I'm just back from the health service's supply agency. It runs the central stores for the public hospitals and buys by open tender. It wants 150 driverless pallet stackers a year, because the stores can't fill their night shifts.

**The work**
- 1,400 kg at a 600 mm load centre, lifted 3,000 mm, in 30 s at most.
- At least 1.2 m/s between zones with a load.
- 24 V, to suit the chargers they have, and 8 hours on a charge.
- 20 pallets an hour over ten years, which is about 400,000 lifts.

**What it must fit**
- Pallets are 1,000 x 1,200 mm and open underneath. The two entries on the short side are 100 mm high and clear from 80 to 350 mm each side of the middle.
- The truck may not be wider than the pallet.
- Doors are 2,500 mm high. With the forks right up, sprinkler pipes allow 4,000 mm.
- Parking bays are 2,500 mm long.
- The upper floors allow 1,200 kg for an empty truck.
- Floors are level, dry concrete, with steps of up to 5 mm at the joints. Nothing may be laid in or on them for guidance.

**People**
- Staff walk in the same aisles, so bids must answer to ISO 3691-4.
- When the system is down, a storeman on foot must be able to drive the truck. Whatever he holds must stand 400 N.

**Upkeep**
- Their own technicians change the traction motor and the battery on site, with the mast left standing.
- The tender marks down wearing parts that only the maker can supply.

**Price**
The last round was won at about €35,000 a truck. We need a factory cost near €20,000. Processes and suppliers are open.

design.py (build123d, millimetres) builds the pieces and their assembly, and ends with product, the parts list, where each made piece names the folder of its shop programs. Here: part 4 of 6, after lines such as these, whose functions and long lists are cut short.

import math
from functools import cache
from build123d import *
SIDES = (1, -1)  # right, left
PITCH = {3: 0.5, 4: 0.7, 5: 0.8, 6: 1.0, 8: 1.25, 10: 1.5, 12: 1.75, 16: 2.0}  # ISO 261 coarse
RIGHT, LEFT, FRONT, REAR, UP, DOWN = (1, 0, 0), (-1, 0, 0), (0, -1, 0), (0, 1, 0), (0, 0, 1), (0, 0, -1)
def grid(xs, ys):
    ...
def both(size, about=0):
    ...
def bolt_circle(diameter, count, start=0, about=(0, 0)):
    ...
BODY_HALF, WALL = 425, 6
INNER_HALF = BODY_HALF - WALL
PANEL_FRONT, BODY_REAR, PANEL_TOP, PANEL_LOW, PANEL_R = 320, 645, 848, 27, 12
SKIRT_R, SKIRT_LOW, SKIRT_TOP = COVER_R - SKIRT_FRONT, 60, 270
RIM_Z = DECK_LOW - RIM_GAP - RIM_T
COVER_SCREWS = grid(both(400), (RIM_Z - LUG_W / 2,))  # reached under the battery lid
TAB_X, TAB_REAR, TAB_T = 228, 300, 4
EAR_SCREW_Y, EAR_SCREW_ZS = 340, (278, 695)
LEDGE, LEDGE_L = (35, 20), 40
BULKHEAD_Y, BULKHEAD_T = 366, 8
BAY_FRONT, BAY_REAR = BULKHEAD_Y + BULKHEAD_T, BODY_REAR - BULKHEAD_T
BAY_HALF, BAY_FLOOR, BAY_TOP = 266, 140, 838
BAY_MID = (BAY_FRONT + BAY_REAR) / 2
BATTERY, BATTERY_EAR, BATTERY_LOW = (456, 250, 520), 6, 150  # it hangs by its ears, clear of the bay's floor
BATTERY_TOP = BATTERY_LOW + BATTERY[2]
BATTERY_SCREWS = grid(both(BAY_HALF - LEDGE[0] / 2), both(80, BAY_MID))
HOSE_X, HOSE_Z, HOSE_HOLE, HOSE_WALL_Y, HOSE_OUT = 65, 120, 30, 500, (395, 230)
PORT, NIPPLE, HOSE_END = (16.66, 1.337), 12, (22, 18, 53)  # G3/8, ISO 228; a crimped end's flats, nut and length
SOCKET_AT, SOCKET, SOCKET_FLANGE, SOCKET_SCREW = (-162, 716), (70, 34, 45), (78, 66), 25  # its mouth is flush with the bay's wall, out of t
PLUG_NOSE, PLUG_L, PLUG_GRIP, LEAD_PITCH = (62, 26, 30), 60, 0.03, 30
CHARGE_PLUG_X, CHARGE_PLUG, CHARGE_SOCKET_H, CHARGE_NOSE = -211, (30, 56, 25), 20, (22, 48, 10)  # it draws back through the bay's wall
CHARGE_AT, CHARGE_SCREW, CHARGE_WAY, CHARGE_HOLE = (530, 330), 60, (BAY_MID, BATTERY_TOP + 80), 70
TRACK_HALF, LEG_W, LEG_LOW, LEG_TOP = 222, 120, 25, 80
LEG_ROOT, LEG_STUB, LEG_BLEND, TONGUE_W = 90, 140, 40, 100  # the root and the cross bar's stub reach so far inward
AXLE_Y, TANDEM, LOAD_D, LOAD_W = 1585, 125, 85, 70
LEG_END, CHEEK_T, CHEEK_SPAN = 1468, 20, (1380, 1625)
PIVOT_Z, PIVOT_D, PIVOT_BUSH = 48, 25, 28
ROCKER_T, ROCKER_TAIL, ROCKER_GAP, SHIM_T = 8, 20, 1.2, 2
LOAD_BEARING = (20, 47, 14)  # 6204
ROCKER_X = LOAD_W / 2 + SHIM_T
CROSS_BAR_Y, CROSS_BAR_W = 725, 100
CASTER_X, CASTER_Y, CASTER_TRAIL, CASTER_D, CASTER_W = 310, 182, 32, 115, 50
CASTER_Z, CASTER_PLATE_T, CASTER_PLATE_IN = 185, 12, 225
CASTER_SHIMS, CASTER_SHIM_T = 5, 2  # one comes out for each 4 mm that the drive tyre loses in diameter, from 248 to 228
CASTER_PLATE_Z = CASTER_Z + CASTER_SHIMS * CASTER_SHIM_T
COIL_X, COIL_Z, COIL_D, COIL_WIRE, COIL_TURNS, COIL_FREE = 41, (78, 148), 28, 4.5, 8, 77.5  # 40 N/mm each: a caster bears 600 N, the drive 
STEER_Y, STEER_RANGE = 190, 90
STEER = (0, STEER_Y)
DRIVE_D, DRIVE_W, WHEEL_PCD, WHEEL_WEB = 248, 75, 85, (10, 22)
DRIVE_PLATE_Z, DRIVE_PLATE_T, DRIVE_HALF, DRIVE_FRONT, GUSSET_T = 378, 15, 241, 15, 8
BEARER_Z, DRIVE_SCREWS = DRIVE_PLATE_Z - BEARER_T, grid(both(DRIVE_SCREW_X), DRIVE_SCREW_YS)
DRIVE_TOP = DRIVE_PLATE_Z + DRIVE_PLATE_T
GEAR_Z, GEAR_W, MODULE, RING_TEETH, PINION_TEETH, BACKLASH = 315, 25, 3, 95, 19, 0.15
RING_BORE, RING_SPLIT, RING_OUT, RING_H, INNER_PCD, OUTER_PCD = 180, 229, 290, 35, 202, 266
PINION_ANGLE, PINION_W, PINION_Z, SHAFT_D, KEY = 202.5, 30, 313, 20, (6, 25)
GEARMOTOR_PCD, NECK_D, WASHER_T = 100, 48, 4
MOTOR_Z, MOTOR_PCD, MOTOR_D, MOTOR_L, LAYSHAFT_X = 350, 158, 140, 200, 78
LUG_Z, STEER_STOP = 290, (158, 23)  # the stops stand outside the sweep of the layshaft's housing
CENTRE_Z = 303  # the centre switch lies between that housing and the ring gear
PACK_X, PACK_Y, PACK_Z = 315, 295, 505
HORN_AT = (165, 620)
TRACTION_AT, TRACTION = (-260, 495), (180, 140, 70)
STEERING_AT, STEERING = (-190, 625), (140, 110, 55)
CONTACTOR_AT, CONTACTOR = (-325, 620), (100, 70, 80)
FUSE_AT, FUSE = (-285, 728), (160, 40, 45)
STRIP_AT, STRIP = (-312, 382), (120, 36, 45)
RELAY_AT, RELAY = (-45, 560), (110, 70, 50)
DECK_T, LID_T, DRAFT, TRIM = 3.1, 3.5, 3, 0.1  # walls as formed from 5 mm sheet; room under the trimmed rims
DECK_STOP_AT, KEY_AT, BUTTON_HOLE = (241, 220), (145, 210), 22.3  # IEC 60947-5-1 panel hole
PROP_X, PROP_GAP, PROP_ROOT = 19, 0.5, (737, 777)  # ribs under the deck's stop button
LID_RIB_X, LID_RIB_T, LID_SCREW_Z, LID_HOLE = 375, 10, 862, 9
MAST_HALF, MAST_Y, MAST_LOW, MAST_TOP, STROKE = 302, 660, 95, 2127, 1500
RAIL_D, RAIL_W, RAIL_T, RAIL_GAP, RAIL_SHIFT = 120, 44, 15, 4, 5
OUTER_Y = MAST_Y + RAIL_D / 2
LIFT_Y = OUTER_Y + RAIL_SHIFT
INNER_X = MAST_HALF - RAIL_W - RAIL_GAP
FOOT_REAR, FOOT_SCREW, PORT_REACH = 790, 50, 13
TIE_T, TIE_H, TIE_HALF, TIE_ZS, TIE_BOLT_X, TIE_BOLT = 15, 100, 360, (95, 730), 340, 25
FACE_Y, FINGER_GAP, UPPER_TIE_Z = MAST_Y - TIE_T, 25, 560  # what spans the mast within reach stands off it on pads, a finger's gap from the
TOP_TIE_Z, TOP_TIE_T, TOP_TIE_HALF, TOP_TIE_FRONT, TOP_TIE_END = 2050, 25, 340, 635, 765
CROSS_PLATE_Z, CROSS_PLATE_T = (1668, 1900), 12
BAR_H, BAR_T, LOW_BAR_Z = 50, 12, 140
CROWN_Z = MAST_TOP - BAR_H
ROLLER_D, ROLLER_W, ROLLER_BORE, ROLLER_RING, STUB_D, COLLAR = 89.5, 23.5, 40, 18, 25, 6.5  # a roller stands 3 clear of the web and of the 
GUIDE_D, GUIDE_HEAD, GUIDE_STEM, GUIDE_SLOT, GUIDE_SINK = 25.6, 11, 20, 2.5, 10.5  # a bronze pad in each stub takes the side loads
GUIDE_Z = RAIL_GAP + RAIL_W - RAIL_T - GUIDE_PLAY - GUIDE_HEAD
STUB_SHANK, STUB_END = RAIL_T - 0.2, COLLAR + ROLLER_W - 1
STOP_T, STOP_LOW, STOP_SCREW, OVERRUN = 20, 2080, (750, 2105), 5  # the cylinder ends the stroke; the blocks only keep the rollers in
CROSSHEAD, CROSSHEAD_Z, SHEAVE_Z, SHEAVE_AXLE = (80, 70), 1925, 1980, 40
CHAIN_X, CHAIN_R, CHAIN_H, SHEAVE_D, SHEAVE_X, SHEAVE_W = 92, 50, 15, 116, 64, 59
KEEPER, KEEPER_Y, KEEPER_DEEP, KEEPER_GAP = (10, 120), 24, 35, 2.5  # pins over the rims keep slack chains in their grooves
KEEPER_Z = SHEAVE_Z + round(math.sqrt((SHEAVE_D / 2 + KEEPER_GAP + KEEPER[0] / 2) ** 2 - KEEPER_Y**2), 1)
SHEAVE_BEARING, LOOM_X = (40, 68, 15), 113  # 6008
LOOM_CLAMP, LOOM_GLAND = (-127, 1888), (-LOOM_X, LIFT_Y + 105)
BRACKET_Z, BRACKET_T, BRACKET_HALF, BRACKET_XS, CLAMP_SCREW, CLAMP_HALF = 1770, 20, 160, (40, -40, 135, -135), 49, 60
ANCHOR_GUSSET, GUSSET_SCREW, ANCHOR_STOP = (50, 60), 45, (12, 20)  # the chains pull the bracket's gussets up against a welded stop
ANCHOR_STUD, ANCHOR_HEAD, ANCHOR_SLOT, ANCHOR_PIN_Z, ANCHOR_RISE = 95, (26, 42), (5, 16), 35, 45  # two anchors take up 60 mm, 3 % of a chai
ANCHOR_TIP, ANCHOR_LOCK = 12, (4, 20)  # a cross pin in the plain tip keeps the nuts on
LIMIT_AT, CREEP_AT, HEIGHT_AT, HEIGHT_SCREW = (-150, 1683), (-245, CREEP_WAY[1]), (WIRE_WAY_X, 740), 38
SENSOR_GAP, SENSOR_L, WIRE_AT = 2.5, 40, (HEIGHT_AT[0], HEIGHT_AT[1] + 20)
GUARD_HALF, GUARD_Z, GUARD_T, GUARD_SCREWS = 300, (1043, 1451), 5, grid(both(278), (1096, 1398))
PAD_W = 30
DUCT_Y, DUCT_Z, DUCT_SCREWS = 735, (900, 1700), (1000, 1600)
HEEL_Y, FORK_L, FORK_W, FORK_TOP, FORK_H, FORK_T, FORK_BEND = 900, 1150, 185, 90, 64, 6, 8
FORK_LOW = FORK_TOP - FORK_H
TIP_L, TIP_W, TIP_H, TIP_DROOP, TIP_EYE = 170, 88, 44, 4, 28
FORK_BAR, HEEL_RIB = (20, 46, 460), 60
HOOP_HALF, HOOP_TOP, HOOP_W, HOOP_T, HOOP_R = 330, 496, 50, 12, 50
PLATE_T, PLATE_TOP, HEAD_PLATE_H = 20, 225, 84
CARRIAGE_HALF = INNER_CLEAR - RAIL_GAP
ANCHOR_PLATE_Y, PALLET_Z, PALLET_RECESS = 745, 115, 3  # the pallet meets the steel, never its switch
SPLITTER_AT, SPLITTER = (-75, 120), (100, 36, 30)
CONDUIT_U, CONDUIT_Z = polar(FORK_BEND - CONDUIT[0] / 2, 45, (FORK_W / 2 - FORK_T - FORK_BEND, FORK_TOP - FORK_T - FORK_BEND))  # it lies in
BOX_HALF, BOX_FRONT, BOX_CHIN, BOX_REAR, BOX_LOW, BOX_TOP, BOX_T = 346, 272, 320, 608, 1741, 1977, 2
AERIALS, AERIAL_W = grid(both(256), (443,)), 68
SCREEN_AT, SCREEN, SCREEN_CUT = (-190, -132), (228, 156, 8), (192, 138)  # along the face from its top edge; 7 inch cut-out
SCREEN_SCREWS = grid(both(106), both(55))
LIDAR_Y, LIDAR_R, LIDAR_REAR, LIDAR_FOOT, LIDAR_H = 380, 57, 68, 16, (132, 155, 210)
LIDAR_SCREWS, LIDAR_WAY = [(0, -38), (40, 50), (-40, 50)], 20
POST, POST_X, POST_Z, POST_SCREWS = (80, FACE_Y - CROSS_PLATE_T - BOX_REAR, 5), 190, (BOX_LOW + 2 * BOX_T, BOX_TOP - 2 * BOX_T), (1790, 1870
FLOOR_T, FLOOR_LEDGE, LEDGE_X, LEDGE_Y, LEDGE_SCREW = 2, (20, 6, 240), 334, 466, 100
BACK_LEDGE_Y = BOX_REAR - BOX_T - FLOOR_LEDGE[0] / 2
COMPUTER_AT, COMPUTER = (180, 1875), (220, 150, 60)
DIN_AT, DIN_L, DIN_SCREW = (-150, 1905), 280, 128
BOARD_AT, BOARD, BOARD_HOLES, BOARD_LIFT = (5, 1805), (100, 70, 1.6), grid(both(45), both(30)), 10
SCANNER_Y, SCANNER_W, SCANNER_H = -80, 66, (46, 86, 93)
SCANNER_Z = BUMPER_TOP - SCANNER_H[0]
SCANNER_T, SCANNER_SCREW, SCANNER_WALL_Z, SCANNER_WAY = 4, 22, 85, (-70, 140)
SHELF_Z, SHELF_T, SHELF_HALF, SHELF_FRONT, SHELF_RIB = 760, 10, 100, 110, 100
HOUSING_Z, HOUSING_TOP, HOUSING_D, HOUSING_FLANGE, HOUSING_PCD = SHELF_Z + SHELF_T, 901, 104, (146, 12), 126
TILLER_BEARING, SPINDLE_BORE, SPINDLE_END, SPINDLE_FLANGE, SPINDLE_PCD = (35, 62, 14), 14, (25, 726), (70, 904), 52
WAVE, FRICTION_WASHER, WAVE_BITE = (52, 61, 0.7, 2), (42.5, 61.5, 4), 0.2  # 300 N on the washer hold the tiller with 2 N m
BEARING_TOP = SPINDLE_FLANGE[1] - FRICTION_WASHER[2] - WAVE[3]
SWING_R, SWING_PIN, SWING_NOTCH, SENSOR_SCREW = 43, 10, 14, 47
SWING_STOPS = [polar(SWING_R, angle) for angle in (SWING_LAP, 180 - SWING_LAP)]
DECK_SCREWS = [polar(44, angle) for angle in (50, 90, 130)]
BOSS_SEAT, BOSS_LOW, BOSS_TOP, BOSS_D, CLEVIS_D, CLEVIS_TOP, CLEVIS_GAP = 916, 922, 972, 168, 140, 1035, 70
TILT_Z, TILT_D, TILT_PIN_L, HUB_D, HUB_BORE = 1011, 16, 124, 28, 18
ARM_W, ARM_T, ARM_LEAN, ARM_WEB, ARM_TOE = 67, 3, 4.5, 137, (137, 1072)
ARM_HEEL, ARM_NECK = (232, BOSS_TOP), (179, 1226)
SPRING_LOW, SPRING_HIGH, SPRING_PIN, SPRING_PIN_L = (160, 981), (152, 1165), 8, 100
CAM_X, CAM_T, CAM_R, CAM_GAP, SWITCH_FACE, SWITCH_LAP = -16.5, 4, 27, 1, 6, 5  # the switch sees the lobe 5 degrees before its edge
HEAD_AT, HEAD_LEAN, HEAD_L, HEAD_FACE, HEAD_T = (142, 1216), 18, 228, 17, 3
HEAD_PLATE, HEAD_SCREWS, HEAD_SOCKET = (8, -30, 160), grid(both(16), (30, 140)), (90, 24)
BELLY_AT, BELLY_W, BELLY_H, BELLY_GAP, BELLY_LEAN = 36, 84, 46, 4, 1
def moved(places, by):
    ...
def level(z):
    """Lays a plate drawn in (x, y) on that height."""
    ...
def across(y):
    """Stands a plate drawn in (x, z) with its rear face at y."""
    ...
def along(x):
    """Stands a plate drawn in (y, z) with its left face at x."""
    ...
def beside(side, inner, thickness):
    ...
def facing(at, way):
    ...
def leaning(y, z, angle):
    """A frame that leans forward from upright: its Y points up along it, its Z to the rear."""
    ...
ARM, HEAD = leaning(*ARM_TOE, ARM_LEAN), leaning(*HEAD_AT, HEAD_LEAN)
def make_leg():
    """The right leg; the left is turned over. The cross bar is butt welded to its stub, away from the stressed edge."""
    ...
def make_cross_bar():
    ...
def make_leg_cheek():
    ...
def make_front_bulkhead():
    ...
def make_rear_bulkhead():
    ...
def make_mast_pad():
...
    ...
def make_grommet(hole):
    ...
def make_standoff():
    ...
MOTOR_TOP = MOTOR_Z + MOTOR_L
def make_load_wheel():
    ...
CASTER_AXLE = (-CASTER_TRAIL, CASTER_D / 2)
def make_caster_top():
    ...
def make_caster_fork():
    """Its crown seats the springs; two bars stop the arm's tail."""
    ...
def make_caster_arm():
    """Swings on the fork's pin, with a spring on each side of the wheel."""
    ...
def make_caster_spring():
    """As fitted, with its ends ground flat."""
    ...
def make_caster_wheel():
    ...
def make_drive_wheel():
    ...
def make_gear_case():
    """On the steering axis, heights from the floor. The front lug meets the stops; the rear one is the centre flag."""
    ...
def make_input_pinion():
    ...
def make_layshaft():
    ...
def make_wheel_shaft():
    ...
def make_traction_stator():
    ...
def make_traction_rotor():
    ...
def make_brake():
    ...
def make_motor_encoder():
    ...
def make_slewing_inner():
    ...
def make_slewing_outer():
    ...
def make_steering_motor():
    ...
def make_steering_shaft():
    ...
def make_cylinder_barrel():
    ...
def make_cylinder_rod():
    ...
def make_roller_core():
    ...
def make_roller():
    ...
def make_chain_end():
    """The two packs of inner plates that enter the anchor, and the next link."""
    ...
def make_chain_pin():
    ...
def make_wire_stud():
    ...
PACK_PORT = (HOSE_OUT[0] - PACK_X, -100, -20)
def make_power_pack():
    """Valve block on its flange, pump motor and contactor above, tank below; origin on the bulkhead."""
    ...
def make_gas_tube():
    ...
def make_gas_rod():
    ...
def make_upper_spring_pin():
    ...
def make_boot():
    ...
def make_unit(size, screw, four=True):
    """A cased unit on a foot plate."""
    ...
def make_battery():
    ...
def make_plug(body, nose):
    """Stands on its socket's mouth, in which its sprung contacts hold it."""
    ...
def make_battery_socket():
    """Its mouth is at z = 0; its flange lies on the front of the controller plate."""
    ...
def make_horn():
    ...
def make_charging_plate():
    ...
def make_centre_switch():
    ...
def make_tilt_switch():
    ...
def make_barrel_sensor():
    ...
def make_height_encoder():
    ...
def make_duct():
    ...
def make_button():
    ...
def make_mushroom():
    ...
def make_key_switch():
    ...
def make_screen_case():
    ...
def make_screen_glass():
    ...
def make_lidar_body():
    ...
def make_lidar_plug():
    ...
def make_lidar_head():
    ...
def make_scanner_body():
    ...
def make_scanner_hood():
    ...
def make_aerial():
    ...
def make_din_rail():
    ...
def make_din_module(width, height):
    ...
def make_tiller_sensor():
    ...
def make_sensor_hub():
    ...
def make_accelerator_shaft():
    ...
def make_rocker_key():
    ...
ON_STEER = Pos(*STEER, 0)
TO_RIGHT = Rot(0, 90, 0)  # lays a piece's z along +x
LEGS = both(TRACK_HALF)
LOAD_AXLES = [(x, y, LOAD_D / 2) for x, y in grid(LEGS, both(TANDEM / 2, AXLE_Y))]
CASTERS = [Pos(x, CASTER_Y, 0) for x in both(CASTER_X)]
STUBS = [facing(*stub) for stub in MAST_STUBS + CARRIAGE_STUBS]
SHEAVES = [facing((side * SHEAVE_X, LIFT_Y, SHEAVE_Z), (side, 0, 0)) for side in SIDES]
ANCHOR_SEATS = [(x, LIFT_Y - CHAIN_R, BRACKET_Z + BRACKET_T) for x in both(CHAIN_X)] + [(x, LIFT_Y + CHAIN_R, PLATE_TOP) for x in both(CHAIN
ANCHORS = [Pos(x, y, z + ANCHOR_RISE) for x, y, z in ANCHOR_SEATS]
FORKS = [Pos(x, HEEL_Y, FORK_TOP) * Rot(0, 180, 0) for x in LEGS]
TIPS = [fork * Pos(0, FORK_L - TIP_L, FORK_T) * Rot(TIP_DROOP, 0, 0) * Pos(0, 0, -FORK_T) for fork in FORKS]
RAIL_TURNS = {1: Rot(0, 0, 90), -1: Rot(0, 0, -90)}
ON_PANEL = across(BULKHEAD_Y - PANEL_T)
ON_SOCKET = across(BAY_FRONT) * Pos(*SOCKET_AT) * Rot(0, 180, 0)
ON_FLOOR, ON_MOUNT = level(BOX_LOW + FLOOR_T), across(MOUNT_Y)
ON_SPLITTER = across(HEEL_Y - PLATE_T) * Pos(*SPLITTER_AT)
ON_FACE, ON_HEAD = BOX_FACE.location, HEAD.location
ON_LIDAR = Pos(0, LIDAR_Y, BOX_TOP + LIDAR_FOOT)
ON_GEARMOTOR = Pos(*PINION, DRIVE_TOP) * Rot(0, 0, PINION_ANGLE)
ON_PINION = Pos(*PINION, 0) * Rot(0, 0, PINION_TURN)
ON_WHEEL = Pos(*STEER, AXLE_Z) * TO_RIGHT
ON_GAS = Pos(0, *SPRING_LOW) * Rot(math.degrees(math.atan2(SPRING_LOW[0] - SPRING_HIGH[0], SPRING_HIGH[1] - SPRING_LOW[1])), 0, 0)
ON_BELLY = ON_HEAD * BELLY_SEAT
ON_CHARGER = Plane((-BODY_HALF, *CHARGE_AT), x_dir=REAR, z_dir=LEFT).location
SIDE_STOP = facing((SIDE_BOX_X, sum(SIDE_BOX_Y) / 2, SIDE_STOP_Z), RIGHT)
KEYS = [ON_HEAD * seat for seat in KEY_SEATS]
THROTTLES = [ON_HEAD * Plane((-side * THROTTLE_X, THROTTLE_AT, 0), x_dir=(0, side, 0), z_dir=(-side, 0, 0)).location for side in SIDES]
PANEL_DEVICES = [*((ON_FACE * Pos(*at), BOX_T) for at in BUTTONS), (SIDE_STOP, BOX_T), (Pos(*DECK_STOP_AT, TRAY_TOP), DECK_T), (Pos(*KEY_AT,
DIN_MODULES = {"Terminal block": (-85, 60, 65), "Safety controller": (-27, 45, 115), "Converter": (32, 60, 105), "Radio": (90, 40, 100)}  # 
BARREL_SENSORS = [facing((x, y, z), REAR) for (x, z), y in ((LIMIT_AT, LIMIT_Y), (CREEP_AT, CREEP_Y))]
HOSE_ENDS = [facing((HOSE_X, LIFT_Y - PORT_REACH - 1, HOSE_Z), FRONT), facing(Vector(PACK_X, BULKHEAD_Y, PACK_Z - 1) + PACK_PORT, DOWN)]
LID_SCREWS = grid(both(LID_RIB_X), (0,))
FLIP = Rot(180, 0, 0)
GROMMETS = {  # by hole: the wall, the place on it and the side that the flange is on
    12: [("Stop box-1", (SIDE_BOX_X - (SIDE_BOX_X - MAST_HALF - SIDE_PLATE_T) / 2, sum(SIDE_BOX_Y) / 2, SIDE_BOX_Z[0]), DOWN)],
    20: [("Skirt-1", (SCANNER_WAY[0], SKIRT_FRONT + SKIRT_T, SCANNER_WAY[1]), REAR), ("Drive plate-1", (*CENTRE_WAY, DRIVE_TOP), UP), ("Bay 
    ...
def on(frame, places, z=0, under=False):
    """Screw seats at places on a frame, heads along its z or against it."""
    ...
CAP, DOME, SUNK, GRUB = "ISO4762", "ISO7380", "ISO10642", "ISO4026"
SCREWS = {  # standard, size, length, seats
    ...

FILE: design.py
    "Pin set screw": (GRUB, 6, 12, [Pos(-50, STEER_Y, TILT_Z + TILT_D / 2 - 0.02 + 12)]),
    "Head screw": (CAP, 4, 20, on(ON_HEAD, HEAD_SCREWS, HEAD_PLATE[0] / 2 + HEAD_T)),
}


def copies(piece, places):
    return [place * piece for place in places]


def screws(name):
    return copies(make_screw(*SCREWS[name][:3]), SCREWS[name][3])


def grommets(hole):
    return copies(make_grommet(hole), [facing(at, way) for _, at, way in GROMMETS[hole]])


def din_module(name):
    place, width, height = DIN_MODULES[name]
    return ON_MOUNT * Pos(DIN_AT[0] + place, DIN_AT[1]) * make_din_module(width, height)


def pairs(places, offset):
    """Both ends of each axle along x, facing outward."""
    return [facing((x + side * offset, y, z), (side, 0, 0)) for x, y, z in places for side in SIDES]


if __name__ == "__main__":
    here = Location()
    load_bearings = pairs(LOAD_AXLES, LOAD_W / 2 - LOAD_BEARING[2])
    sheave_bearings = [sheave * Pos(0, 0, z) for sheave in SHEAVES for z in (0, SHEAVE_W - SHEAVE_BEARING[2])]
    tiller_bearings = [ON_STEER * level(z) for z in (HOUSING_Z, BEARING_TOP - TILLER_BEARING[2])]
    rockers = [Pos(x, AXLE_Y, PIVOT_Z) * beside(side, ROCKER_X, ROCKER_T) for x in LEGS for side in SIDES]
    wheels = [Pos(*axle) * TO_RIGHT for axle in LOAD_AXLES]
    chain_pins = [anchor * level(ANCHOR_PIN_Z) * TO_RIGHT for anchor in ANCHORS]
    fork_bars = [Pos(x, 0, 0) * beside(side, FORK_W / 2 - FORK_T - FORK_BAR[0], FORK_BAR[0]) for x in LEGS for side in SIDES]
    mast_bars = [(FACE_Y + FINGER_GAP + BAR_T / 2, LOW_BAR_Z), *((y, CROWN_Z) for y in both((RAIL_D - BAR_T) / 2, LIFT_Y))]
    stops = [Pos(0, y, 0) * beside(side, x - RAIL_T - STOP_T, STOP_T) for x, y in ((MAST_HALF, OUTER_Y), (INNER_X, LIFT_Y)) for side in SIDES]
    coils = [(caster * Pos(x, -CASTER_TRAIL, COIL_Z[0])).position for caster in CASTERS for x in both(COIL_X)]
    assembly = Compound(children=[
        Pos(0, CROSS_BAR_Y, LEG_LOW) * make_cross_bar(),  # Cross bar-1
        *copies(make_leg(), [Pos(TRACK_HALF, 0, LEG_LOW), Pos(-TRACK_HALF, 0, LEG_TOP) * Rot(0, 180, 0)]),  # Leg
        *copies(make_leg_cheek(), [Pos(x, 0, 0) * beside(side, TONGUE_W / 2, CHEEK_T) for x in LEGS for side in SIDES]),  # Leg cheek
        across(BAY_FRONT) * make_front_bulkhead(),  # Front bulkhead-1
        across(BODY_REAR) * make_rear_bulkhead(),  # Rear bulkhead-1
        *copies(make_mast_pad(), [across(BAY_REAR) * Pos(x, z + TIE_H / 2) for x, z in grid(both(TIE_BOLT_X), TIE_ZS)]),  # Mast pad
        *copies(make_bay_wall(), [beside(side, BAY_HALF, WALL) for side in SIDES]),  # Bay wall
        level(BAY_FLOOR) * make_bay_floor(),  # Bay floor-1
        *copies(make_ledge(), [Pos(x, y, BATTERY_TOP - LEDGE[1] / 2) * Rot(90, 0, 0) for x, y in BATTERY_SCREWS]),  # Ledge
        *copies(make_lid_rib(), [along(x - LID_RIB_T / 2) for x in both(LID_RIB_X)]),  # Lid rib
        beside(1, INNER_HALF, WALL) * make_right_panel(),  # Right panel-1
        beside(-1, INNER_HALF, WALL) * make_left_panel(),  # Left panel-1
        here * make_skirt(),  # Skirt-1

        *copies(make_caster_plate(), [level(CASTER_PLATE_Z), level(CASTER_PLATE_Z + CASTER_PLATE_T) * Rot(0, 180, 0)]),  # Caster plate
        *copies(make_drive_gusset(), [beside(side, DRIVE_HALF - GUSSET_T, GUSSET_T) for side in SIDES]),  # Drive gusset
        *copies(make_steering_stop(), [Pos(0, STEER_Y + STEER_STOP[1], LUG_Z + 1), Pos(0, STEER_Y + STEER_STOP[1], LUG_Z + 1 + DRIVE_PLATE_T) * Rot(0, 180, 0)]),  # Steering stop
        *copies(make_drive_bearer(), [level(BEARER_Z), level(DRIVE_PLATE_Z) * Rot(0, 180, 0)]),  # Drive bearer
        level(DRIVE_PLATE_Z) * make_drive_plate(),  # Drive plate-1
        *screws("Drive plate screw"),  # Drive plate screw
        level(SHELF_Z) * make_tiller_shelf(),  # Tiller shelf-1
        *copies(make_shelf_rib(), [beside(side, SHELF_HALF - 3.5 * GUSSET_T, GUSSET_T) for side in SIDES]),  # Shelf rib
        *copies(make_button_rib(), [Pos(DECK_STOP_AT[0], 0, 0) * beside(side, PROP_X, WALL) for side in SIDES]),  # Button rib
        # load wheels
        *copies(make_rocker(), rockers),  # Rocker
        *copies(sleeve(PIVOT_BUSH, PIVOT_D, ROCKER_T), rockers),  # Rocker bush
        *copies(make_rocker_pin(), [Pos(x, AXLE_Y, PIVOT_Z) * TO_RIGHT for x in LEGS]),  # Rocker pin
        *screws("Rocker set screw"),  # Rocker set screw
        *copies(make_load_wheel(), wheels),  # Load wheel
        *copies(make_load_axle(), wheels),  # Load axle
        *copies(make_wheel_spacer(), [wheel * level(LOAD_BEARING[2] - LOAD_W / 2) for wheel in wheels]),  # Wheel spacer
        *copies(make_inner_ring(LOAD_BEARING), load_bearings),  # Wheel bearing inner
        *copies(make_outer_ring(LOAD_BEARING), load_bearings),  # Wheel bearing outer
        *copies(sleeve(28, 20, SHIM_T), pairs(LOAD_AXLES, LOAD_W / 2)),  # Wheel shim
        *copies(make_circlip(19, 25, 1.2), pairs(LOAD_AXLES, ROCKER_X + ROCKER_T + 0.05)),  # Wheel circlip
        # casters
        *copies(make_caster_top(), CASTERS),  # Caster top
        *copies(make_caster_fork(), CASTERS),  # Caster fork
        *copies(make_caster_arm(), CASTERS),  # Caster arm
        *copies(make_caster_spring(), [Pos(at) for at in coils]),  # Caster spring
        *copies(make_caster_wheel(), [caster * Pos(0, *CASTER_AXLE) * TO_RIGHT for caster in CASTERS]),  # Caster wheel
        *copies(make_caster_shim(), [caster * level(CASTER_Z + k * CASTER_SHIM_T) for caster in CASTERS for k in range(CASTER_SHIMS)]),  # Caster shim
        *screws("Caster screw"),  # Caster screw
        # drive and steering
        ON_STEER * make_gear_case(),  # Gear case-1
        ON_STEER * make_input_pinion(),  # Input pinion-1
        Pos(LAYSHAFT_X, STEER_Y, 0) * make_layshaft(),  # Layshaft-1
        ON_WHEEL * make_wheel_shaft(),  # Wheel shaft-1
        ON_WHEEL * make_drive_wheel(),  # Drive wheel-1
        *screws("Wheel screw"),  # Wheel screw
        ON_STEER * Rot(0, 0, -90) * make_traction_stator(),  # Traction stator-1
        ON_STEER * make_traction_rotor(),  # Traction rotor-1
        ON_STEER * level(MOTOR_TOP) * make_brake(),  # Brake-1
        ON_STEER * level(MOTOR_TOP + 45) * make_motor_encoder(),  # Motor encoder-1
        *copies(make_key(), [ON_STEER * Pos(SHAFT_D / 2 - 3.5, 0, 322), ON_PINION * Pos(SHAFT_D / 2 - 3.5, 0, PINION_Z + 1 + PINION_W / 2)]),  # Key
        *screws("Motor screw"),  # Motor screw
        ON_STEER * level(GEAR_Z) * make_ring_gear(),  # Ring gear-1
        ON_STEER * level(GEAR_Z + GEAR_W) * make_slewing_inner(),  # Slewing inner ring-1
        ON_STEER * level(GEAR_Z + GEAR_W) * make_slewing_outer(),  # Slewing outer ring-1
        *screws("Gear screw"),  # Gear screw
        *screws("Slewing screw"),  # Slewing screw
        ON_GEARMOTOR * make_steering_motor(),  # Steering motor-1
        ON_PINION * level(DRIVE_TOP) * make_steering_shaft(),  # Steering shaft-1
        ON_PINION * level(PINION_Z) * make_pinion(),  # Pinion-1
        ON_PINION * level(PINION_Z - WASHER_T) * make_pinion_washer(),  # Pinion washer-1
        *screws("Pinion screw"),  # Pinion screw
        *screws("Gearmotor screw"),  # Gearmotor screw
        across(BULKHEAD_Y) * Pos(0, CENTRE_Z) * make_centre_switch(),  # Centre switch-1
        *screws("Centre switch screw"),  # Centre switch screw
        # power and control in the body
        Pos(PACK_X, BULKHEAD_Y, PACK_Z) * make_power_pack(),  # Power pack-1
        *screws("Pack screw"),  # Pack screw
        across(BULKHEAD_Y) * make_controller_plate(),  # Controller plate-1
        *screws("Plate screw"),  # Plate screw
        ON_PANEL * Pos(*TRACTION_AT) * make_unit(TRACTION, 5),  # Traction controller-1
        ON_PANEL * Pos(*STEERING_AT) * make_unit(STEERING, 5),  # Steering controller-1
        ON_PANEL * Pos(*CONTACTOR_AT) * make_unit(CONTACTOR, 5, False),  # Main contactor-1
        ON_PANEL * Pos(*FUSE_AT) * make_unit(FUSE, 5, False),  # Fuse holder-1
        *screws("Controller screw"),  # Controller screw
        ON_SOCKET * make_battery_socket(),  # Battery socket-1
        across(BULKHEAD_Y) * Pos(*STRIP_AT) * make_unit(STRIP, 5, False),  # Terminal strip-1
        *screws("Strip screw"),  # Strip screw
        across(BULKHEAD_Y) * Pos(*RELAY_AT) * make_unit(RELAY, 5, False),  # Safety relay-1
        *screws("Relay screw"),  # Relay screw
        across(BULKHEAD_Y) * Pos(*HORN_AT) * make_horn(),  # Horn-1
        Pos(0, BAY_MID, BATTERY_LOW) * make_battery(),  # Battery-1
        *screws("Battery screw"),  # Battery screw
        ON_SOCKET * make_plug((*SOCKET[:2], PLUG_L), PLUG_NOSE),  # Battery plug-1
        Pos(CHARGE_PLUG_X, BAY_MID, BATTERY_TOP + CHARGE_SOCKET_H) * make_plug(CHARGE_PLUG, CHARGE_NOSE),  # Charge plug-1
        ON_CHARGER * make_charging_plate(),  # Charging plate-1
        *screws("Charger screw"),  # Charger screw
        *grommets(12),  # Grommet 12
        *grommets(20),  # Grommet 20
        *grommets(24),  # Grommet 24
        *grommets(HOSE_HOLE),  # Grommet 30
        *grommets(44),  # Grommet 44
        *grommets(CHARGE_HOLE),  # Grommet 70
        # covers and bumper
        here * make_front_cover(),  # Front cover-1
        level(RIM_Z) * make_cover_rim(),  # Cover rim-1
        *copies(make_cover_tab(), [level(DRIVE_TOP) * beside(side, TAB_X, TAB_T) for side in SIDES]),  # Cover tab
        *copies(make_cover_lug(), on(across(BULKHEAD_Y), COVER_SCREWS)),  # Cover lug
        *screws("Cover screw"),  # Cover screw
        *copies(make_cover_ear(), [level(z) * Rot(0, turn, 0) for turn in (0, 180) for z in EAR_SCREW_ZS]),  # Cover ear
        *screws("Ear screw"),  # Ear screw
        here * make_deck(),  # Deck-1
        *copies(make_wall_bush(DECK_T, 13), on(ON_STEER, DECK_SCREWS, HOUSING_TOP)),  # Deck bush
        *screws("Deck screw"),  # Deck screw
        here * make_battery_lid(),  # Battery lid-1
        *copies(make_wall_bush(LID_T, 18), on(LID_SEAT.location, LID_SCREWS, -LID_T)),  # Lid bush
        *screws("Lid screw"),  # Lid screw
        here * make_bumper(),  # Bumper-1
        level(SKIRT_LOW + 4) * make_bumper_floor(),  # Bumper floor-1
        *screws("Bumper screw"),  # Bumper screw
        Pos(0, SCANNER_Y, SCANNER_Z) * Rot(0, 180, 0) * make_scanner_bracket(),  # Scanner bracket-1
        Pos(0, SCANNER_Y, SCANNER_Z) * make_scanner_body(),  # Scanner body-1
        Pos(0, SCANNER_Y, SCANNER_Z) * make_scanner_hood(),  # Scanner window-1
        *screws("Scanner screw"),  # Scanner screw
        *screws("Scanner bracket screw"),  # Scanner bracket screw
        # outer mast
        level(LEG_TOP) * make_mast_foot(),  # Mast foot-1
        Pos(MAST_HALF, OUTER_Y, MAST_LOW) * RAIL_TURNS[1] * make_right_outer_rail(),  # Right outer rail-1
        Pos(-MAST_HALF, OUTER_Y, MAST_LOW) * RAIL_TURNS[-1] * make_left_outer_rail(),  # Left outer rail-1
        level(TIE_ZS[0]) * across(MAST_Y) * make_mast_tie(),  # Mast tie-1
        across(MAST_Y) * make_upper_tie(),  # Upper tie-1
        *copies(make_guard_pad(), [Pos(x, FACE_Y + TIE_T / 2, z) for x, z in GUARD_SCREWS]),  # Guard pad
        *copies(make_cross_pad(), [Pos(x, FACE_Y + TIE_T / 2, CROSS_PLATE_Z[0] + 5) for x in both(MAST_HALF - RAIL_W + PAD_W / 2)]),  # Cross pad
        across(FACE_Y) * make_cross_plate(),  # Cross plate-1
        level(TOP_TIE_Z) * make_top_tie(),  # Top tie-1
        *screws("Mast bolt"),  # Mast bolt
        *copies(make_stop_block(), stops),  # Stop block
        *screws("Stop screw"),  # Stop screw
        Pos(0, LIFT_Y, MAST_LOW) * make_cylinder_barrel(),  # Cylinder barrel-1
        Pos(0, LIFT_Y, MAST_LOW) * make_cylinder_rod(),  # Cylinder rod-1
        *screws("Cylinder screw"),  # Cylinder screw
        *copies(make_hose_end(), HOSE_ENDS),  # Hose end
        level(BRACKET_Z) * make_anchor_bracket(),  # Anchor bracket-1
        *copies(make_anchor_gusset(), [Pos(0, FACE_Y, BRACKET_Z + BRACKET_T) * along(x) for x in BRACKET_XS]),  # Anchor gusset
        Pos(0, FACE_Y + ANCHOR_STOP[0] / 2, BRACKET_Z + BRACKET_T + ANCHOR_GUSSET[1] + ANCHOR_STOP[1] / 2) * along(0) * make_anchor_stop(),  # Anchor stop-1
        *screws("Bracket screw"),  # Bracket screw
        Pos(0, LIFT_Y, BRACKET_Z) * make_cylinder_clamp(),  # Cylinder clamp-1
        *screws("Clamp screw"),  # Clamp screw
        Pos(*HEIGHT_AT, MAST_LOW) * make_height_encoder(),  # Height encoder-1
        *screws("Encoder screw"),  # Encoder screw
        *copies(make_barrel_sensor(), BARREL_SENSORS),  # Mast limit switch
        across(FACE_Y) * Pos(*LOOM_CLAMP) * Rot(0, 180, 0) * make_loom_clamp(),  # Loom clamp-1
        *screws("Loom screw"),  # Loom screw
        across(FACE_Y) * make_guard(),  # Guard-1
        *copies(sleeve(12, 6.4, 1.6), on(across(FACE_Y), GUARD_SCREWS, GUARD_T)),  # Guard washer
        *screws("Guard screw"),  # Guard screw
        along(MAST_HALF) * make_stop_plate(),  # Stop plate-1
        Plane(SIDE_STOP.position, x_dir=FRONT, z_dir=LEFT).location * make_stop_box(),  # Stop box-1
        *screws("Stop plate screw"),  # Stop plate screw
        Pos(-MAST_HALF, DUCT_Y, DUCT_Z[0]) * RAIL_TURNS[1] * make_duct(),  # Cable duct-1
        *screws("Duct screw"),  # Duct screw
        # inner mast
        Pos(INNER_X, LIFT_Y, MAST_LOW) * RAIL_TURNS[1] * make_right_inner_rail(),  # Right inner rail-1
        Pos(-INNER_X, LIFT_Y, MAST_LOW) * RAIL_TURNS[-1] * make_left_inner_rail(),  # Left inner rail-1
        *copies(make_mast_bar(), [Pos(0, y, z + BAR_H / 2) * along(0) for y, z in mast_bars]),  # Mast bar
        Pos(0, LIFT_Y, CROWN_Z) * make_crown_plate(),  # Crown plate-1
        *copies(make_stub_axle(), STUBS),  # Stub axle
        *copies(make_roller_core(), [stub * level(COLLAR) for stub in STUBS]),  # Roller inner ring
        *copies(make_roller(), [stub * level(COLLAR) for stub in STUBS]),  # Roller
        *copies(make_side_guide(), [stub * level(GUIDE_Z) for stub in STUBS]),  # Side guide
        *screws("Guide lock screw"),  # Guide lock screw
        *copies(make_circlip(37.5, 48, 1.75), [*(stub * level(COLLAR + ROLLER_RING + 0.05) for stub in STUBS), *(sheave * level(SHEAVE_W + 0.05) for sheave in SHEAVES)]),  # Mast circlip
        Pos(0, LIFT_Y, CROSSHEAD_Z) * make_crosshead(),  # Crosshead-1
        *screws("Crown screw"),  # Crown screw
        *screws("Rod set screw"),  # Rod set screw
        Pos(0, LIFT_Y, SHEAVE_Z) * TO_RIGHT * make_sheave_axle(),  # Sheave axle-1
        *copies(make_sheave_spacer(), pairs([(0, LIFT_Y, SHEAVE_Z)], CROSSHEAD[0] / 2)),  # Sheave spacer
        *copies(make_sheave(), SHEAVES),  # Sheave
        *copies(make_inner_ring(SHEAVE_BEARING), sheave_bearings),  # Sheave bearing inner
        *copies(make_outer_ring(SHEAVE_BEARING), sheave_bearings),  # Sheave bearing outer
        *copies(make_spring_pin(*KEEPER), pairs([(0, y, KEEPER_Z) for y in both(KEEPER_Y, LIFT_Y)], CROSSHEAD[0] / 2 - KEEPER_DEEP)),  # Chain keeper
        *copies(make_chain_anchor(), ANCHORS),  # Chain anchor
        *copies(make_nut(16, 24, 14.8), [Pos(x, y, z + rise) for x, y, z in ANCHOR_SEATS for rise in (0, -PLATE_T - 14.8)]),  # Anchor nut
        *copies(make_spring_pin(*ANCHOR_LOCK), [anchor * facing((-ANCHOR_LOCK[1] / 2, 0, ANCHOR_TIP / 2 - ANCHOR_STUD), RIGHT) for anchor in ANCHORS]),  # Anchor lock pin
        *copies(make_chain_end(), [anchor * level(ANCHOR_PIN_Z) for anchor in ANCHORS]),  # Chain end
        *copies(make_chain_pin(), chain_pins),  # Chain pin
        *copies(make_circlip(5, 11, 0.7), [pin * level(-ANCHOR_HEAD[0] / 2 - 0.82) for pin in chain_pins]),  # Chain clip
        # carriage
        across(HEEL_Y) * make_carriage_plate(),  # Carriage plate-1
        level(HOOP_TOP - HOOP_T) * across(HEEL_Y - PLATE_T) * make_head_plate(),  # Head plate-1
        *copies(make_carriage_cheek(), [beside(side, CARRIAGE_HALF - PLATE_T, PLATE_T) for side in SIDES]),  # Carriage cheek
        level(PLATE_TOP - PLATE_T) * make_anchor_plate(),  # Anchor plate-1
        across(HEEL_Y) * make_hoop(),  # Hoop-1
        *copies(make_fork(), FORKS),  # Fork
        *copies(make_fork_tip(), TIPS),  # Fork tip
        *copies(make_fork_bar(), [Pos(0, HEEL_Y, FORK_LOW) * bar for bar in fork_bars]),  # Fork bar
        *copies(make_fork_conduit(), [facing((x, HEEL_Y, CONDUIT_Z), REAR) for x in both(TRACK_HALF - CONDUIT_U)]),  # Fork conduit
        *copies(make_heel_rib(), fork_bars),  # Heel rib
        *copies(make_heel_wing(), [Pos(x, HEEL_Y - PLATE_T - HEEL_RIB / 2, PLATE_TOP - PLATE_T) for x in both((HOOP_HALF - HOOP_T + CARRIAGE_HALF) / 2)]),  # Heel wing
        Pos(*LOOM_GLAND, PLATE_TOP) * make_gland(16, 19, 6),  # Loom gland-1
        Pos(*WIRE_AT, PLATE_TOP - PLATE_T) * FLIP * make_wire_stud(),  # Wire stud-1
        *copies(make_barrel_sensor(), [tip * facing((0, TIP_L - 0.5, TIP_EYE), REAR) for tip in TIPS]),  # Tip sensor
        *copies(make_nut(12, 17, 4), [*(tip * facing((0, TIP_L - FORK_T, TIP_EYE), FRONT) for tip in TIPS), across(HEEL_Y - PLATE_T) * Pos(0, PALLET_Z), across(FACE_Y - CROSS_PLATE_T) * Pos(*LIMIT_AT), across(BAY_REAR) * Pos(*CREEP_AT)]),  # Sensor nut
        facing((0, HEEL_Y - PALLET_RECESS, PALLET_Z), REAR) * make_barrel_sensor(),  # Pallet switch-1
        ON_SPLITTER * make_unit(SPLITTER, 5, False),  # Splitter-1
        *screws("Splitter screw"),  # Splitter screw
        # control box
        here * make_box_shell(),  # Box shell-1
        *copies(make_box_side(), [beside(side, BOX_HALF - BOX_T, BOX_T) for side in SIDES]),  # Box side
        *copies(make_box_post(), [Pos(x, FACE_Y - CROSS_PLATE_T, POST_Z[0]) * Rot(0, 0, 180) for x in both(POST_X)]),  # Box post
        *copies(make_floor_ledge(), [ON_FLOOR * Pos(x, LEDGE_Y) for x in both(LEDGE_X)]),  # Floor ledge
        ON_FLOOR * Pos(0, BACK_LEDGE_Y) * make_back_ledge(),  # Back ledge-1
        *copies(make_nut(8, 14, 6.5), on(across(FACE_Y - CROSS_PLATE_T), grid(both(POST_X), POST_SCREWS), POST[2])),  # Weld nut
        *screws("Box screw"),  # Box screw
        level(BOX_LOW) * make_box_floor(),  # Box floor-1
        *screws("Floor screw"),  # Floor screw
        ON_FACE * Pos(*SCREEN_AT) * make_screen_case(),  # Screen case-1
        ON_FACE * Pos(*SCREEN_AT) * make_screen_glass(),  # Screen glass-1
        *screws("Screen screw"),  # Screen screw
        PANEL_DEVICES[0][0] * make_button(),  # Start button-1
        PANEL_DEVICES[1][0] * make_button(),  # Reset button-1
        PANEL_DEVICES[2][0] * make_button(),  # Halt button-1
        *copies(make_mushroom(), [place for place, _ in PANEL_DEVICES[3:5]]),  # Emergency stop button
        PANEL_DEVICES[5][0] * make_key_switch(),  # Key switch-1
        *copies(make_nut(22, 27, 7), [place * level(-wall - 7) for place, wall in PANEL_DEVICES]),  # Ring nut
        *copies(make_aerial(), on(level(BOX_TOP - BOX_T), AERIALS)),  # Aerial
        Pos(0, LIDAR_Y, BOX_TOP - BOX_T - TAB_T) * make_lidar_doubler(),  # Lidar doubler-1
        *copies(make_lidar_foot(), on(ON_LIDAR, LIDAR_SCREWS, -LIDAR_FOOT)),  # Lidar foot
        ON_LIDAR * make_lidar_body(),  # Lidar body-1
        ON_LIDAR * make_lidar_plug(),  # Lidar panel-1
        ON_LIDAR * make_lidar_head(),  # Lidar window-1
        *screws("Lidar screw"),  # Lidar screw
        across(BOX_REAR - BOX_T) * make_mounting_plate(),  # Mounting plate-1
        *screws("Mounting screw"),  # Mounting screw
        ON_MOUNT * Pos(*COMPUTER_AT) * Rot(0, 0, 180) * make_unit(COMPUTER, 4),  # Computer-1
        *screws("Computer screw"),  # Computer screw
        ON_MOUNT * Pos(*DIN_AT) * make_din_rail(),  # DIN rail-1
        *screws("Rail screw"),  # Rail screw
        din_module("Terminal block"),  # Terminal block-1
        din_module("Safety controller"),  # Safety controller-1
        din_module("Converter"),  # Converter-1
        din_module("Radio"),  # Radio-1
        *copies(make_standoff(), on(ON_MOUNT, moved(BOARD_HOLES, BOARD_AT))),  # Standoff
        ON_MOUNT * Pos(*BOARD_AT, BOARD_LIFT) * make_interface_board(),  # Interface board-1
        *screws("Board screw"),  # Board screw
        # tiller
        ON_STEER * level(HOUSING_Z) * make_tiller_housing(),  # Tiller housing-1
        *screws("Housing screw"),  # Housing screw
        *copies(make_inner_ring(TILLER_BEARING), tiller_bearings),  # Tiller bearing inner
        *copies(make_outer_ring(TILLER_BEARING), tiller_bearings),  # Tiller bearing outer
        ON_STEER * level(BEARING_TOP) * make_wave_spring(),  # Wave spring-1
        ON_STEER * level(BEARING_TOP + WAVE[3]) * make_friction_washer(),  # Friction washer-1
        ON_STEER * level(HOUSING_Z) * make_tiller_spindle(),  # Tiller spindle-1
        ON_STEER * level(HOUSING_Z - 1.55) * make_circlip(33, 42, 1.5),  # Spindle circlip-1
        ON_STEER * level(SHELF_Z) * make_tiller_sensor(),  # Tiller sensor-1
        ON_STEER * level(SHELF_Z) * make_sensor_hub(),  # Sensor hub-1
        *screws("Sensor screw"),  # Sensor screw
        *screws("Hub set screw"),  # Hub set screw
        ON_STEER * level(BOSS_SEAT) * make_tiller_boss(),  # Tiller boss-1
        ON_STEER * level(BOSS_SEAT) * make_boot(),  # Boot-1
        Pos(0, STEER_Y - SWING_R, BOSS_SEAT - 10) * make_dowel(SWING_PIN, 30),  # Swing pin-1
        *copies(make_dowel(SWING_PIN, 40), on(ON_STEER, SWING_STOPS, BOSS_SEAT - 42)),  # Swing stop
        ON_STEER * level(BOSS_TOP) * make_tilt_switch(),  # Tilt switch-1
        *screws("Tilt switch screw"),  # Tilt switch screw
        *screws("Boss screw"),  # Boss screw
        Pos(*STEER, TILT_Z) * TO_RIGHT * make_tilt_pin(),  # Tilt pin-1
        *screws("Pin set screw"),  # Pin set screw
        ARM.location * make_tiller_arm(),  # Tiller arm-1
        Pos(*STEER, TILT_Z) * TO_RIGHT * make_arm_hub(),  # Arm hub-1
        Pos(*STEER, TILT_Z) * along(CAM_X - CAM_T / 2) * make_tiller_cam(),  # Tiller cam-1
        *copies(sleeve(HUB_BORE, TILT_D, 20), pairs([(*STEER, TILT_Z)], CLEVIS_GAP / 2 - 21)),  # Tilt bush

        leaning(ARM_HEEL[0], TILT_Z, ARM_BACK_LEAN).location * level(-ARM_T - 1) * make_arm_back(),  # Arm back-1
        ON_GAS * make_gas_tube(),  # Gas spring tube-1
        ON_GAS * make_gas_rod(),  # Gas spring rod-1
        facing((-SPRING_PIN_L / 2, *SPRING_LOW), RIGHT) * make_dowel(SPRING_PIN, SPRING_PIN_L),  # Lower spring pin-1
        Pos(0, *SPRING_HIGH) * TO_RIGHT * make_upper_spring_pin(),  # Upper spring pin-1
        Pos(-ARM_W / 2 - 0.82, *SPRING_HIGH) * TO_RIGHT * make_circlip(6, 12, 0.7),  # Spring pin clip-1
        ON_HEAD * level(-HEAD_PLATE[0] / 2) * make_head_spine(),  # Head spine-1
        ON_HEAD * make_head_front(),  # Head front-1
        ON_HEAD * make_head_back(),  # Head back-1
        *screws("Head screw"),  # Head screw
        *copies(make_rocker_key(), KEYS[2:]),  # Horn key
        *copies(make_rocker_key(), KEYS[:2]),  # Lift key
        ON_HEAD * make_accelerator_shaft(),  # Accelerator shaft-1
        THROTTLES[0] * make_right_throttle(),  # Right throttle-1
        THROTTLES[1] * make_left_throttle(),  # Left throttle-1
        ON_BELLY * level(BELLY_GAP) * make_belly_button(),  # Belly button-1
    ])

    BLACK, YELLOW, ZINC = "#37383a paint", "#ffbe2e paint", "zinc steel"
    DARK, TYRE = "#323335 plastic", "#e0552a plastic"
    S235, S355, DC01, C45, ALLOY, ALUMINIUM = "mild steel S235", "structural steel S355", "steel DC01", "steel C45", "alloy steel 42CrMo4", "aluminium 6061-T6"
    MADE = {
        (S355, BLACK): "Cross bar, Leg, Leg cheek, Front bulkhead, Rear bulkhead, Mast pad, Caster plate, Drive gusset, Drive bearer, Steering stop, Drive plate, Tiller shelf, Shelf rib, Mast foot, Right outer rail, Left outer rail, "
                       "Mast tie, Upper tie, Cross pad, Guard pad, Cross plate, Top tie, Stop block, Anchor bracket, Anchor gusset, Anchor stop, Cylinder clamp, Right inner rail, Left inner rail, Mast bar, Crown plate, Stub axle, Crosshead, Carriage plate, Head plate, "
                       "Carriage cheek, Anchor plate, Fork, Fork bar, Heel rib, Heel wing, Rocker, Head spine, Arm hub",
        (S235, BLACK): "Bay wall, Bay floor, Ledge, Skirt, Bumper, Bumper floor, Scanner bracket, Stop plate, Hoop, Fork tip, Box post, Floor ledge, Back ledge, Lidar doubler, Tiller arm, Arm back, Tiller cam, Button rib, Lid rib, Fork conduit",
        (S235, YELLOW): "Right panel, Left panel, Cover rim, Cover tab, Cover lug, Cover ear",
        (DC01, YELLOW): "Front cover",
        (DC01, BLACK): "Box shell, Box side, Box floor, Stop box",
        (DC01, ZINC): "Caster shim",
        (S235, ZINC): "Wheel spacer, Sheave spacer",
        (C45, ZINC): "Rocker pin, Load axle, Tilt pin, Tiller spindle",
        (C45, "blackened steel"): "Sheave",
        (ALLOY, "blackened steel"): "Ring gear, Pinion, Sheave axle, Chain anchor",
        (ALUMINIUM, "aluminium"): "Controller plate, Mounting plate, Tiller housing",
        (ALUMINIUM, BLACK): "Tiller boss, Lidar foot",
        ("phosphor bronze", "bronze"): "Side guide",
        ("ABS", DARK): "Deck, Battery lid",
        ("acetal (POM)", "black plastic"): "Friction washer",
        ("PC", "clear"): "Guard",
        ("FR4", "green plastic"): "Interface board",
    }
    pieces = {name: {"folder": name.lower().replace(" ", "_"), "material": material, "finish": finish} for (material, finish), names in MADE.items() for name in names.split(", ")}
    DRY = ("Guard screw", "Deck screw", "Lid screw", "Duct screw", "Screen screw", "Board screw", "Head screw")  # liquid thread lock would crack the plastics near them
    pieces |= {name: {"bought": f"{standard} M{size}x{length}" + (", nylon locking patch" if name in DRY else ", thread lock")} for name, (standard, size, length, _) in SCREWS.items()}
    for name in ("Bracket screw", "Drive plate screw"):
        pieces[name]["bought"] += ", class 10.9"
    for name in ("Bumper screw", "Stop plate screw", "Guard screw", "Stop screw", "Ear screw"):
        pieces[name]["finish"] = ZINC

    def thread(size, start, end, male=False, pitch=None):
        return {"male": male, "d": size, "pitch": pitch or PITCH[size], "from": list(start), "to": list(end)}

    def taps(size, places, start, end):
        return [thread(size, (x, y, start), (x, y, end)) for x, y in places]

    def port(at, way):
        return thread(PORT[0], at, Vector(at) + Vector(way) * NIPPLE, True, PORT[1])

    def bought(name, what, finish, grams=None, material="steel", **more):
        pieces[name] = {"bought": what, "finish": finish, "material": material, **({"grams": grams} if grams else {}), **more}

    pieces["Stub axle"]["threads"] = taps(12, [(0, 0)], STUB_END - GUIDE_SINK, -STUB_SHANK)
    pieces["Side guide"]["threads"] = [thread(12, (0, 0, -GUIDE_STEM), (0, 0, -3), True)]
    GEARBOX = "helical-bevel wheel gearbox 27:1, tapered roller bearings, oil bath, 550 N m peak"  # the brake puts 465 N m on it
    MOTOR = "AC traction motor 24 V 1.5 kW 2900 rpm with spring-applied brake 16 N m and encoder"
    GEARMOTOR = "steering servo motor 24 V 400 W 3000 rpm with planetary gearbox 45:1 and two-channel safety absolute encoder"
    SLEWING = "four-point ball slewing ring bearing 180 x 290 x 40, sealed"
    CYLINDER = "hydraulic cylinder, single acting, bore 56, rod 45, stroke 1500, 160 bar, with burst valve"
    CASTER = f"swivel castor 115 x 50, polyurethane, 500 kg, with a swing arm on two compression springs {COIL_WIRE} x {COIL_D}, free length {COIL_FREE}"
    ROLLER = "mast roller bearing 40 x 89.5 x 23.5, sealed"
    LIDAR, SCANNER = "navigation lidar 360 degrees, 24 V 36 W", "safety laser scanner 270 degrees with switchable fields, 24 V 4 W"
    SCREEN_UNIT = "7 inch touchscreen 24 V 6 W"
    GAS_SPRING = "gas spring 8/18, stroke 70, 300 N, damped to 0.1 m/s outward in any position, with PTFE-lined eyes for 8 mm pins"  # it stands rod up, and eases the tiller onto its heel
    ANGLE_SENSOR = "hollow-shaft absolute encoder 25 mm, 24 V"
    TILLER_HEAD = "tiller head 24 V, sealed, with spring-centred Hall accelerator, hinged belly switch, lift and horn keys and one plug"
    BARREL = [thread(22, (0, 0, 0), (0, 0, -16), True, 1.5)]
    bought("Gear case", GEARBOX, "#2b2b2b paint", 19500, "cast iron", threads=taps(10, bolt_circle(INNER_PCD, 8, 22.5), GEAR_Z, GEAR_Z - 23) + taps(8, bolt_circle(MOTOR_PCD, 4, 45), MOTOR_Z, MOTOR_Z - 20))
    bought("Input pinion", GEARBOX, "steel", 450)
    bought("Layshaft", GEARBOX, "steel", 2500)
    bought("Wheel shaft", GEARBOX, "steel", 4400, threads=taps(10, bolt_circle(WHEEL_PCD, 5), WHEEL_WEB[1], WHEEL_WEB[1] + 19))
    bought("Drive wheel", "drive wheel 248 x 75, polyurethane on cast iron", TYRE, 7500, "cast iron")
    bought("Traction stator", MOTOR, "aluminium", 10500)
    bought("Traction rotor", MOTOR, "steel", 5500)
    bought("Brake", MOTOR, "blackened steel", 2600)
    bought("Motor encoder", MOTOR, "black plastic", 150)
    bought("Slewing inner ring", SLEWING, "steel", 4200)
    bought("Slewing outer ring", SLEWING, "steel", 6400, threads=taps(10, bolt_circle(OUTER_PCD, 8), RING_H + 5, RING_H - 20))
    bought("Steering motor", GEARMOTOR, "#2b2b2b paint", 4400)
    bought("Steering shaft", GEARMOTOR, "steel", 450, threads=taps(6, [(0, 0)], PINION_Z + 1 - DRIVE_TOP, PINION_Z + 19 - DRIVE_TOP))
    bought("Key", "parallel key DIN 6885 A 6x6x25", "steel")
    bought("Pinion washer", "countersunk shaft end washer 6.6 x 28 x 4", ZINC)
    bought("Caster top", CASTER, ZINC, 2300)
    bought("Caster fork", CASTER, "#2b2b2b paint", 1700)
    bought("Caster arm", CASTER, "#2b2b2b paint", 1000)
    bought("Caster spring", CASTER, "blackened steel", 70, "spring steel")
    bought("Caster wheel", CASTER, TYRE, 1500)
    bought("Load wheel", "load wheel 85 x 70, polyurethane on steel, bore 47", TYRE, 900)
    pieces |= {name: {"bought": "BEARING 6204"} for name in ("Wheel bearing inner", "Wheel bearing outer")}
    for name, number, grams in (("Sheave", 6008, 95), ("Tiller", 6007, 78)):
        for ring in ("inner", "outer"):
            bought(f"{name} bearing {ring}", f"ball bearing {number}-2RS", "steel", grams)
    bought("Wheel shim", "support washer DIN 988 20x28x2", "steel")
    for name, size in (("Wheel", "20x1.2"), ("Mast", "40x1.75"), ("Spindle", "35x1.5")):
        bought(f"{name} circlip", f"circlip DIN 471 {size}", "blackened steel", material="spring steel", **({} if name == "Wheel" else {"flexible": True}))
    bought("Rocker bush", "wrapped plain bush 25x28x8, PTFE lined", "bronze", material="bronze")
    bought("Tilt bush", "wrapped plain bush 16x18x20, PTFE lined", "bronze", material="bronze")
    bought("Roller inner ring", ROLLER, "steel", 180)
    bought("Roller", ROLLER, "steel", 700)
    bought("Cylinder barrel", CYLINDER, BLACK, 24000, threads=[port((HOSE_X, -PORT_REACH, HOSE_Z - MAST_LOW), FRONT)])
    bought("Hose end", "crimped hose end G3/8 with swivel nut, DN10, 330 bar", ZINC, threads=[thread(PORT[0], (0, 0, 0), (0, 0, NIPPLE - 1), pitch=PORT[1])])
    bought("Cylinder rod", CYLINDER, "chrome", 22000)
    bought("Chain end", "leaf chain BL534, pitch 15.875, 49 kN: end link", "blackened steel")
    bought("Chain pin", "hardened anchor pin for leaf chain BL534", "blackened steel", material=ALLOY)
    bought("Power pack", "hydraulic power pack 24 V 3 kW, 8.5 L/min at 160 bar, with contactor, relief, check and proportional lowering valves and 6 L tank", "#55585c paint", 24000, threads=[port(PACK_PORT, DOWN)])  # with its oil
    bought("Gas spring tube", GAS_SPRING, "black paint", 110)
    bought("Gas spring rod", GAS_SPRING, "blackened steel", 50)
    bought("Deck bush", "flanged spacer 6.4 x 8 x 3.1, flange 13 x 1.5", ZINC)
    bought("Lid bush", "flanged spacer 6.4 x 8 x 3.5, flange 18 x 1.5", ZINC)
    for hole in GROMMETS:
        bought(f"Grommet {hole}", f"cable grommet for a {hole} mm hole", "black rubber", material="rubber EPDM")
    bought("Boot", "V-ring seal 140", "black rubber", material="rubber NBR")
    bought("Battery", "lithium iron phosphate battery 24 V 460 Ah with protection board on CAN, 400 A fuse, switched charge port, thermistor and flying leads", "#3f4a55 paint", 95000)
    bought("Battery socket", "panel-mount battery socket, two poles, 24 V 320 A, keyed and touch-proof", "#8a8c90 plastic", 300, "PA6")
    bought("Battery plug", "battery plug, two poles, 24 V 320 A, keyed and touch-proof", "#8a8c90 plastic", 300, "PA6")
    bought("Charge plug", "charging plug 24 V 100 A with pilot and CAN contacts, keyed", "#8a8c90 plastic", 100, "PA6")
    bought("Safety relay", "safety relay 24 V, two channels, three force-guided paths of 6 A and a feedback contact, with keyed plugs", "#e8c820 plastic", 250, "PA6")
    bought("Traction controller", "AC motor controller 24 V 250 A with brake, valve and contactor outputs", "#23262b plastic", 1700)
    bought("Steering controller", "steering servo controller 24 V 50 A", "#23262b plastic", 900)
    bought("Main contactor", "main contactor 24 V 400 A with mirror contact", "black plastic", 1100)
    bought("Fuse holder", "fuse holder with 250 A, 200 A, 50 A and 10 A fuses", "black plastic", 350)
    bought("Terminal strip", "terminal strip 48 ways, 24 V 10 A, with keyed plugs", "#8a8c90 plastic", 120, "PA6")
    bought("Loom gland", "cable gland M16x1.5", "black plastic", material="PA6", threads=[thread(16, (0, 0, 0), (0, 0, -8), True, 1.5)])
    bought("Loom clamp", "cable clamp for 6 mm, one screw", "black plastic", material="PA6")
    bought("Horn", "horn 24 V 1.5 A", "black paint", 220, threads=[thread(6, (0, 0, 0), (0, 0, -10), True)])
    bought("Charging plate", "charging contact plate 24 V 100 A with pilot contact, on an insulating base", "copper", 450, "copper")
    bought("Centre switch", "inductive proximity switch 24 V, block, 4 mm range", "#e8a020 plastic", 30, "PBT")
    bought("Tilt switch", "miniature inductive proximity switch 24 V, block, 2 mm range", "black plastic", 8, "PBT")
    bought("Mast limit switch", "inductive proximity switch M12x1, 24 V, 4 mm range", "chrome", 25, "brass", threads=[thread(12, (0, 0, 0), (0, 0, -SENSOR_L), True, 1)])
    bought("Tip sensor", "photoelectric sensor M12x1, 24 V", "chrome", 25, "brass", threads=[thread(12, (0, 0, 0), (0, 0, -SENSOR_L), True, 1)])
    bought("Sensor nut", "lock nut M12x1", "chrome", material="brass", threads=[thread(12, (0, 0, 0), (0, 0, 4), pitch=1)])
    bought("Height encoder", "absolute draw-wire encoder 3.5 m, CANopen, 24 V", "aluminium", 600, "aluminium")
    bought("Wire stud", "end stud M5 for a draw wire", "steel", threads=[thread(5, (0, 0, 0), (0, 0, -8), True)])
    bought("Pallet switch", "photoelectric proximity switch M12x1, 24 V, 20 mm range", "chrome", 25, "brass", threads=[thread(12, (0, 0, 0), (0, 0, -SENSOR_L), True, 1)])
    bought("Splitter", "sensor junction box 24 V, four keyed sockets", "black plastic", 150, "PA6")
    bought("Cable duct", "cable duct 32 x 32 x 800", "black plastic", material="PVC")
    bought("Scanner body", SCANNER, "#35b4e0 paint", 190, "aluminium", threads=taps(4, grid(both(SCANNER_SCREW), (0,)), 0, 9))
    bought("Scanner window", SCANNER, "#2a2a26 plastic", 60, "PC")
    bought("Lidar body", LIDAR, "#6fd8f8 paint", 1800, "aluminium", threads=taps(6, LIDAR_SCREWS, 0, 12))
    bought("Lidar panel", LIDAR, "black plastic", 50, "PC")
    bought("Lidar window", LIDAR, "#3a3a3c plastic", 550, "PC")
    bought("Screen case", SCREEN_UNIT, "#b8b8ba plastic", 650, "ABS", threads=taps(4, SCREEN_SCREWS, 0, 6.8))
    bought("Screen glass", SCREEN_UNIT, "#7f96d0 plastic", 90, "glass")
    for name, colour in (("Start", "#3fd060"), ("Reset", "#45b0e0"), ("Halt", "#c8282e")):
        bought(f"{name} button", f"lit push button 22 mm, 24 V, {name.lower()}", f"{colour} plastic", 40, "PC", threads=BARREL)
    bought("Emergency stop button", "emergency stop mushroom button 22 mm, two channels, 24 V 6 A", "#d8232a plastic", 70, "PC", threads=BARREL)
    bought("Key switch", "key switch 22 mm, off, hand and automatic, 24 V 10 A", "black plastic", 70, "PC", threads=BARREL)
    bought("Ring nut", "ring nut M22x1.5", "black plastic", material="PA6", threads=[thread(22, (0, 0, 0), (0, 0, 7), pitch=1.5)])
    bought("Aerial", "flat Wi-Fi aerial 2.4 and 5 GHz, self-adhesive", "black plastic", 80, "ABS")
    bought("Computer", "fanless navigation computer 24 V 30 W", "aluminium", 1800, "aluminium")
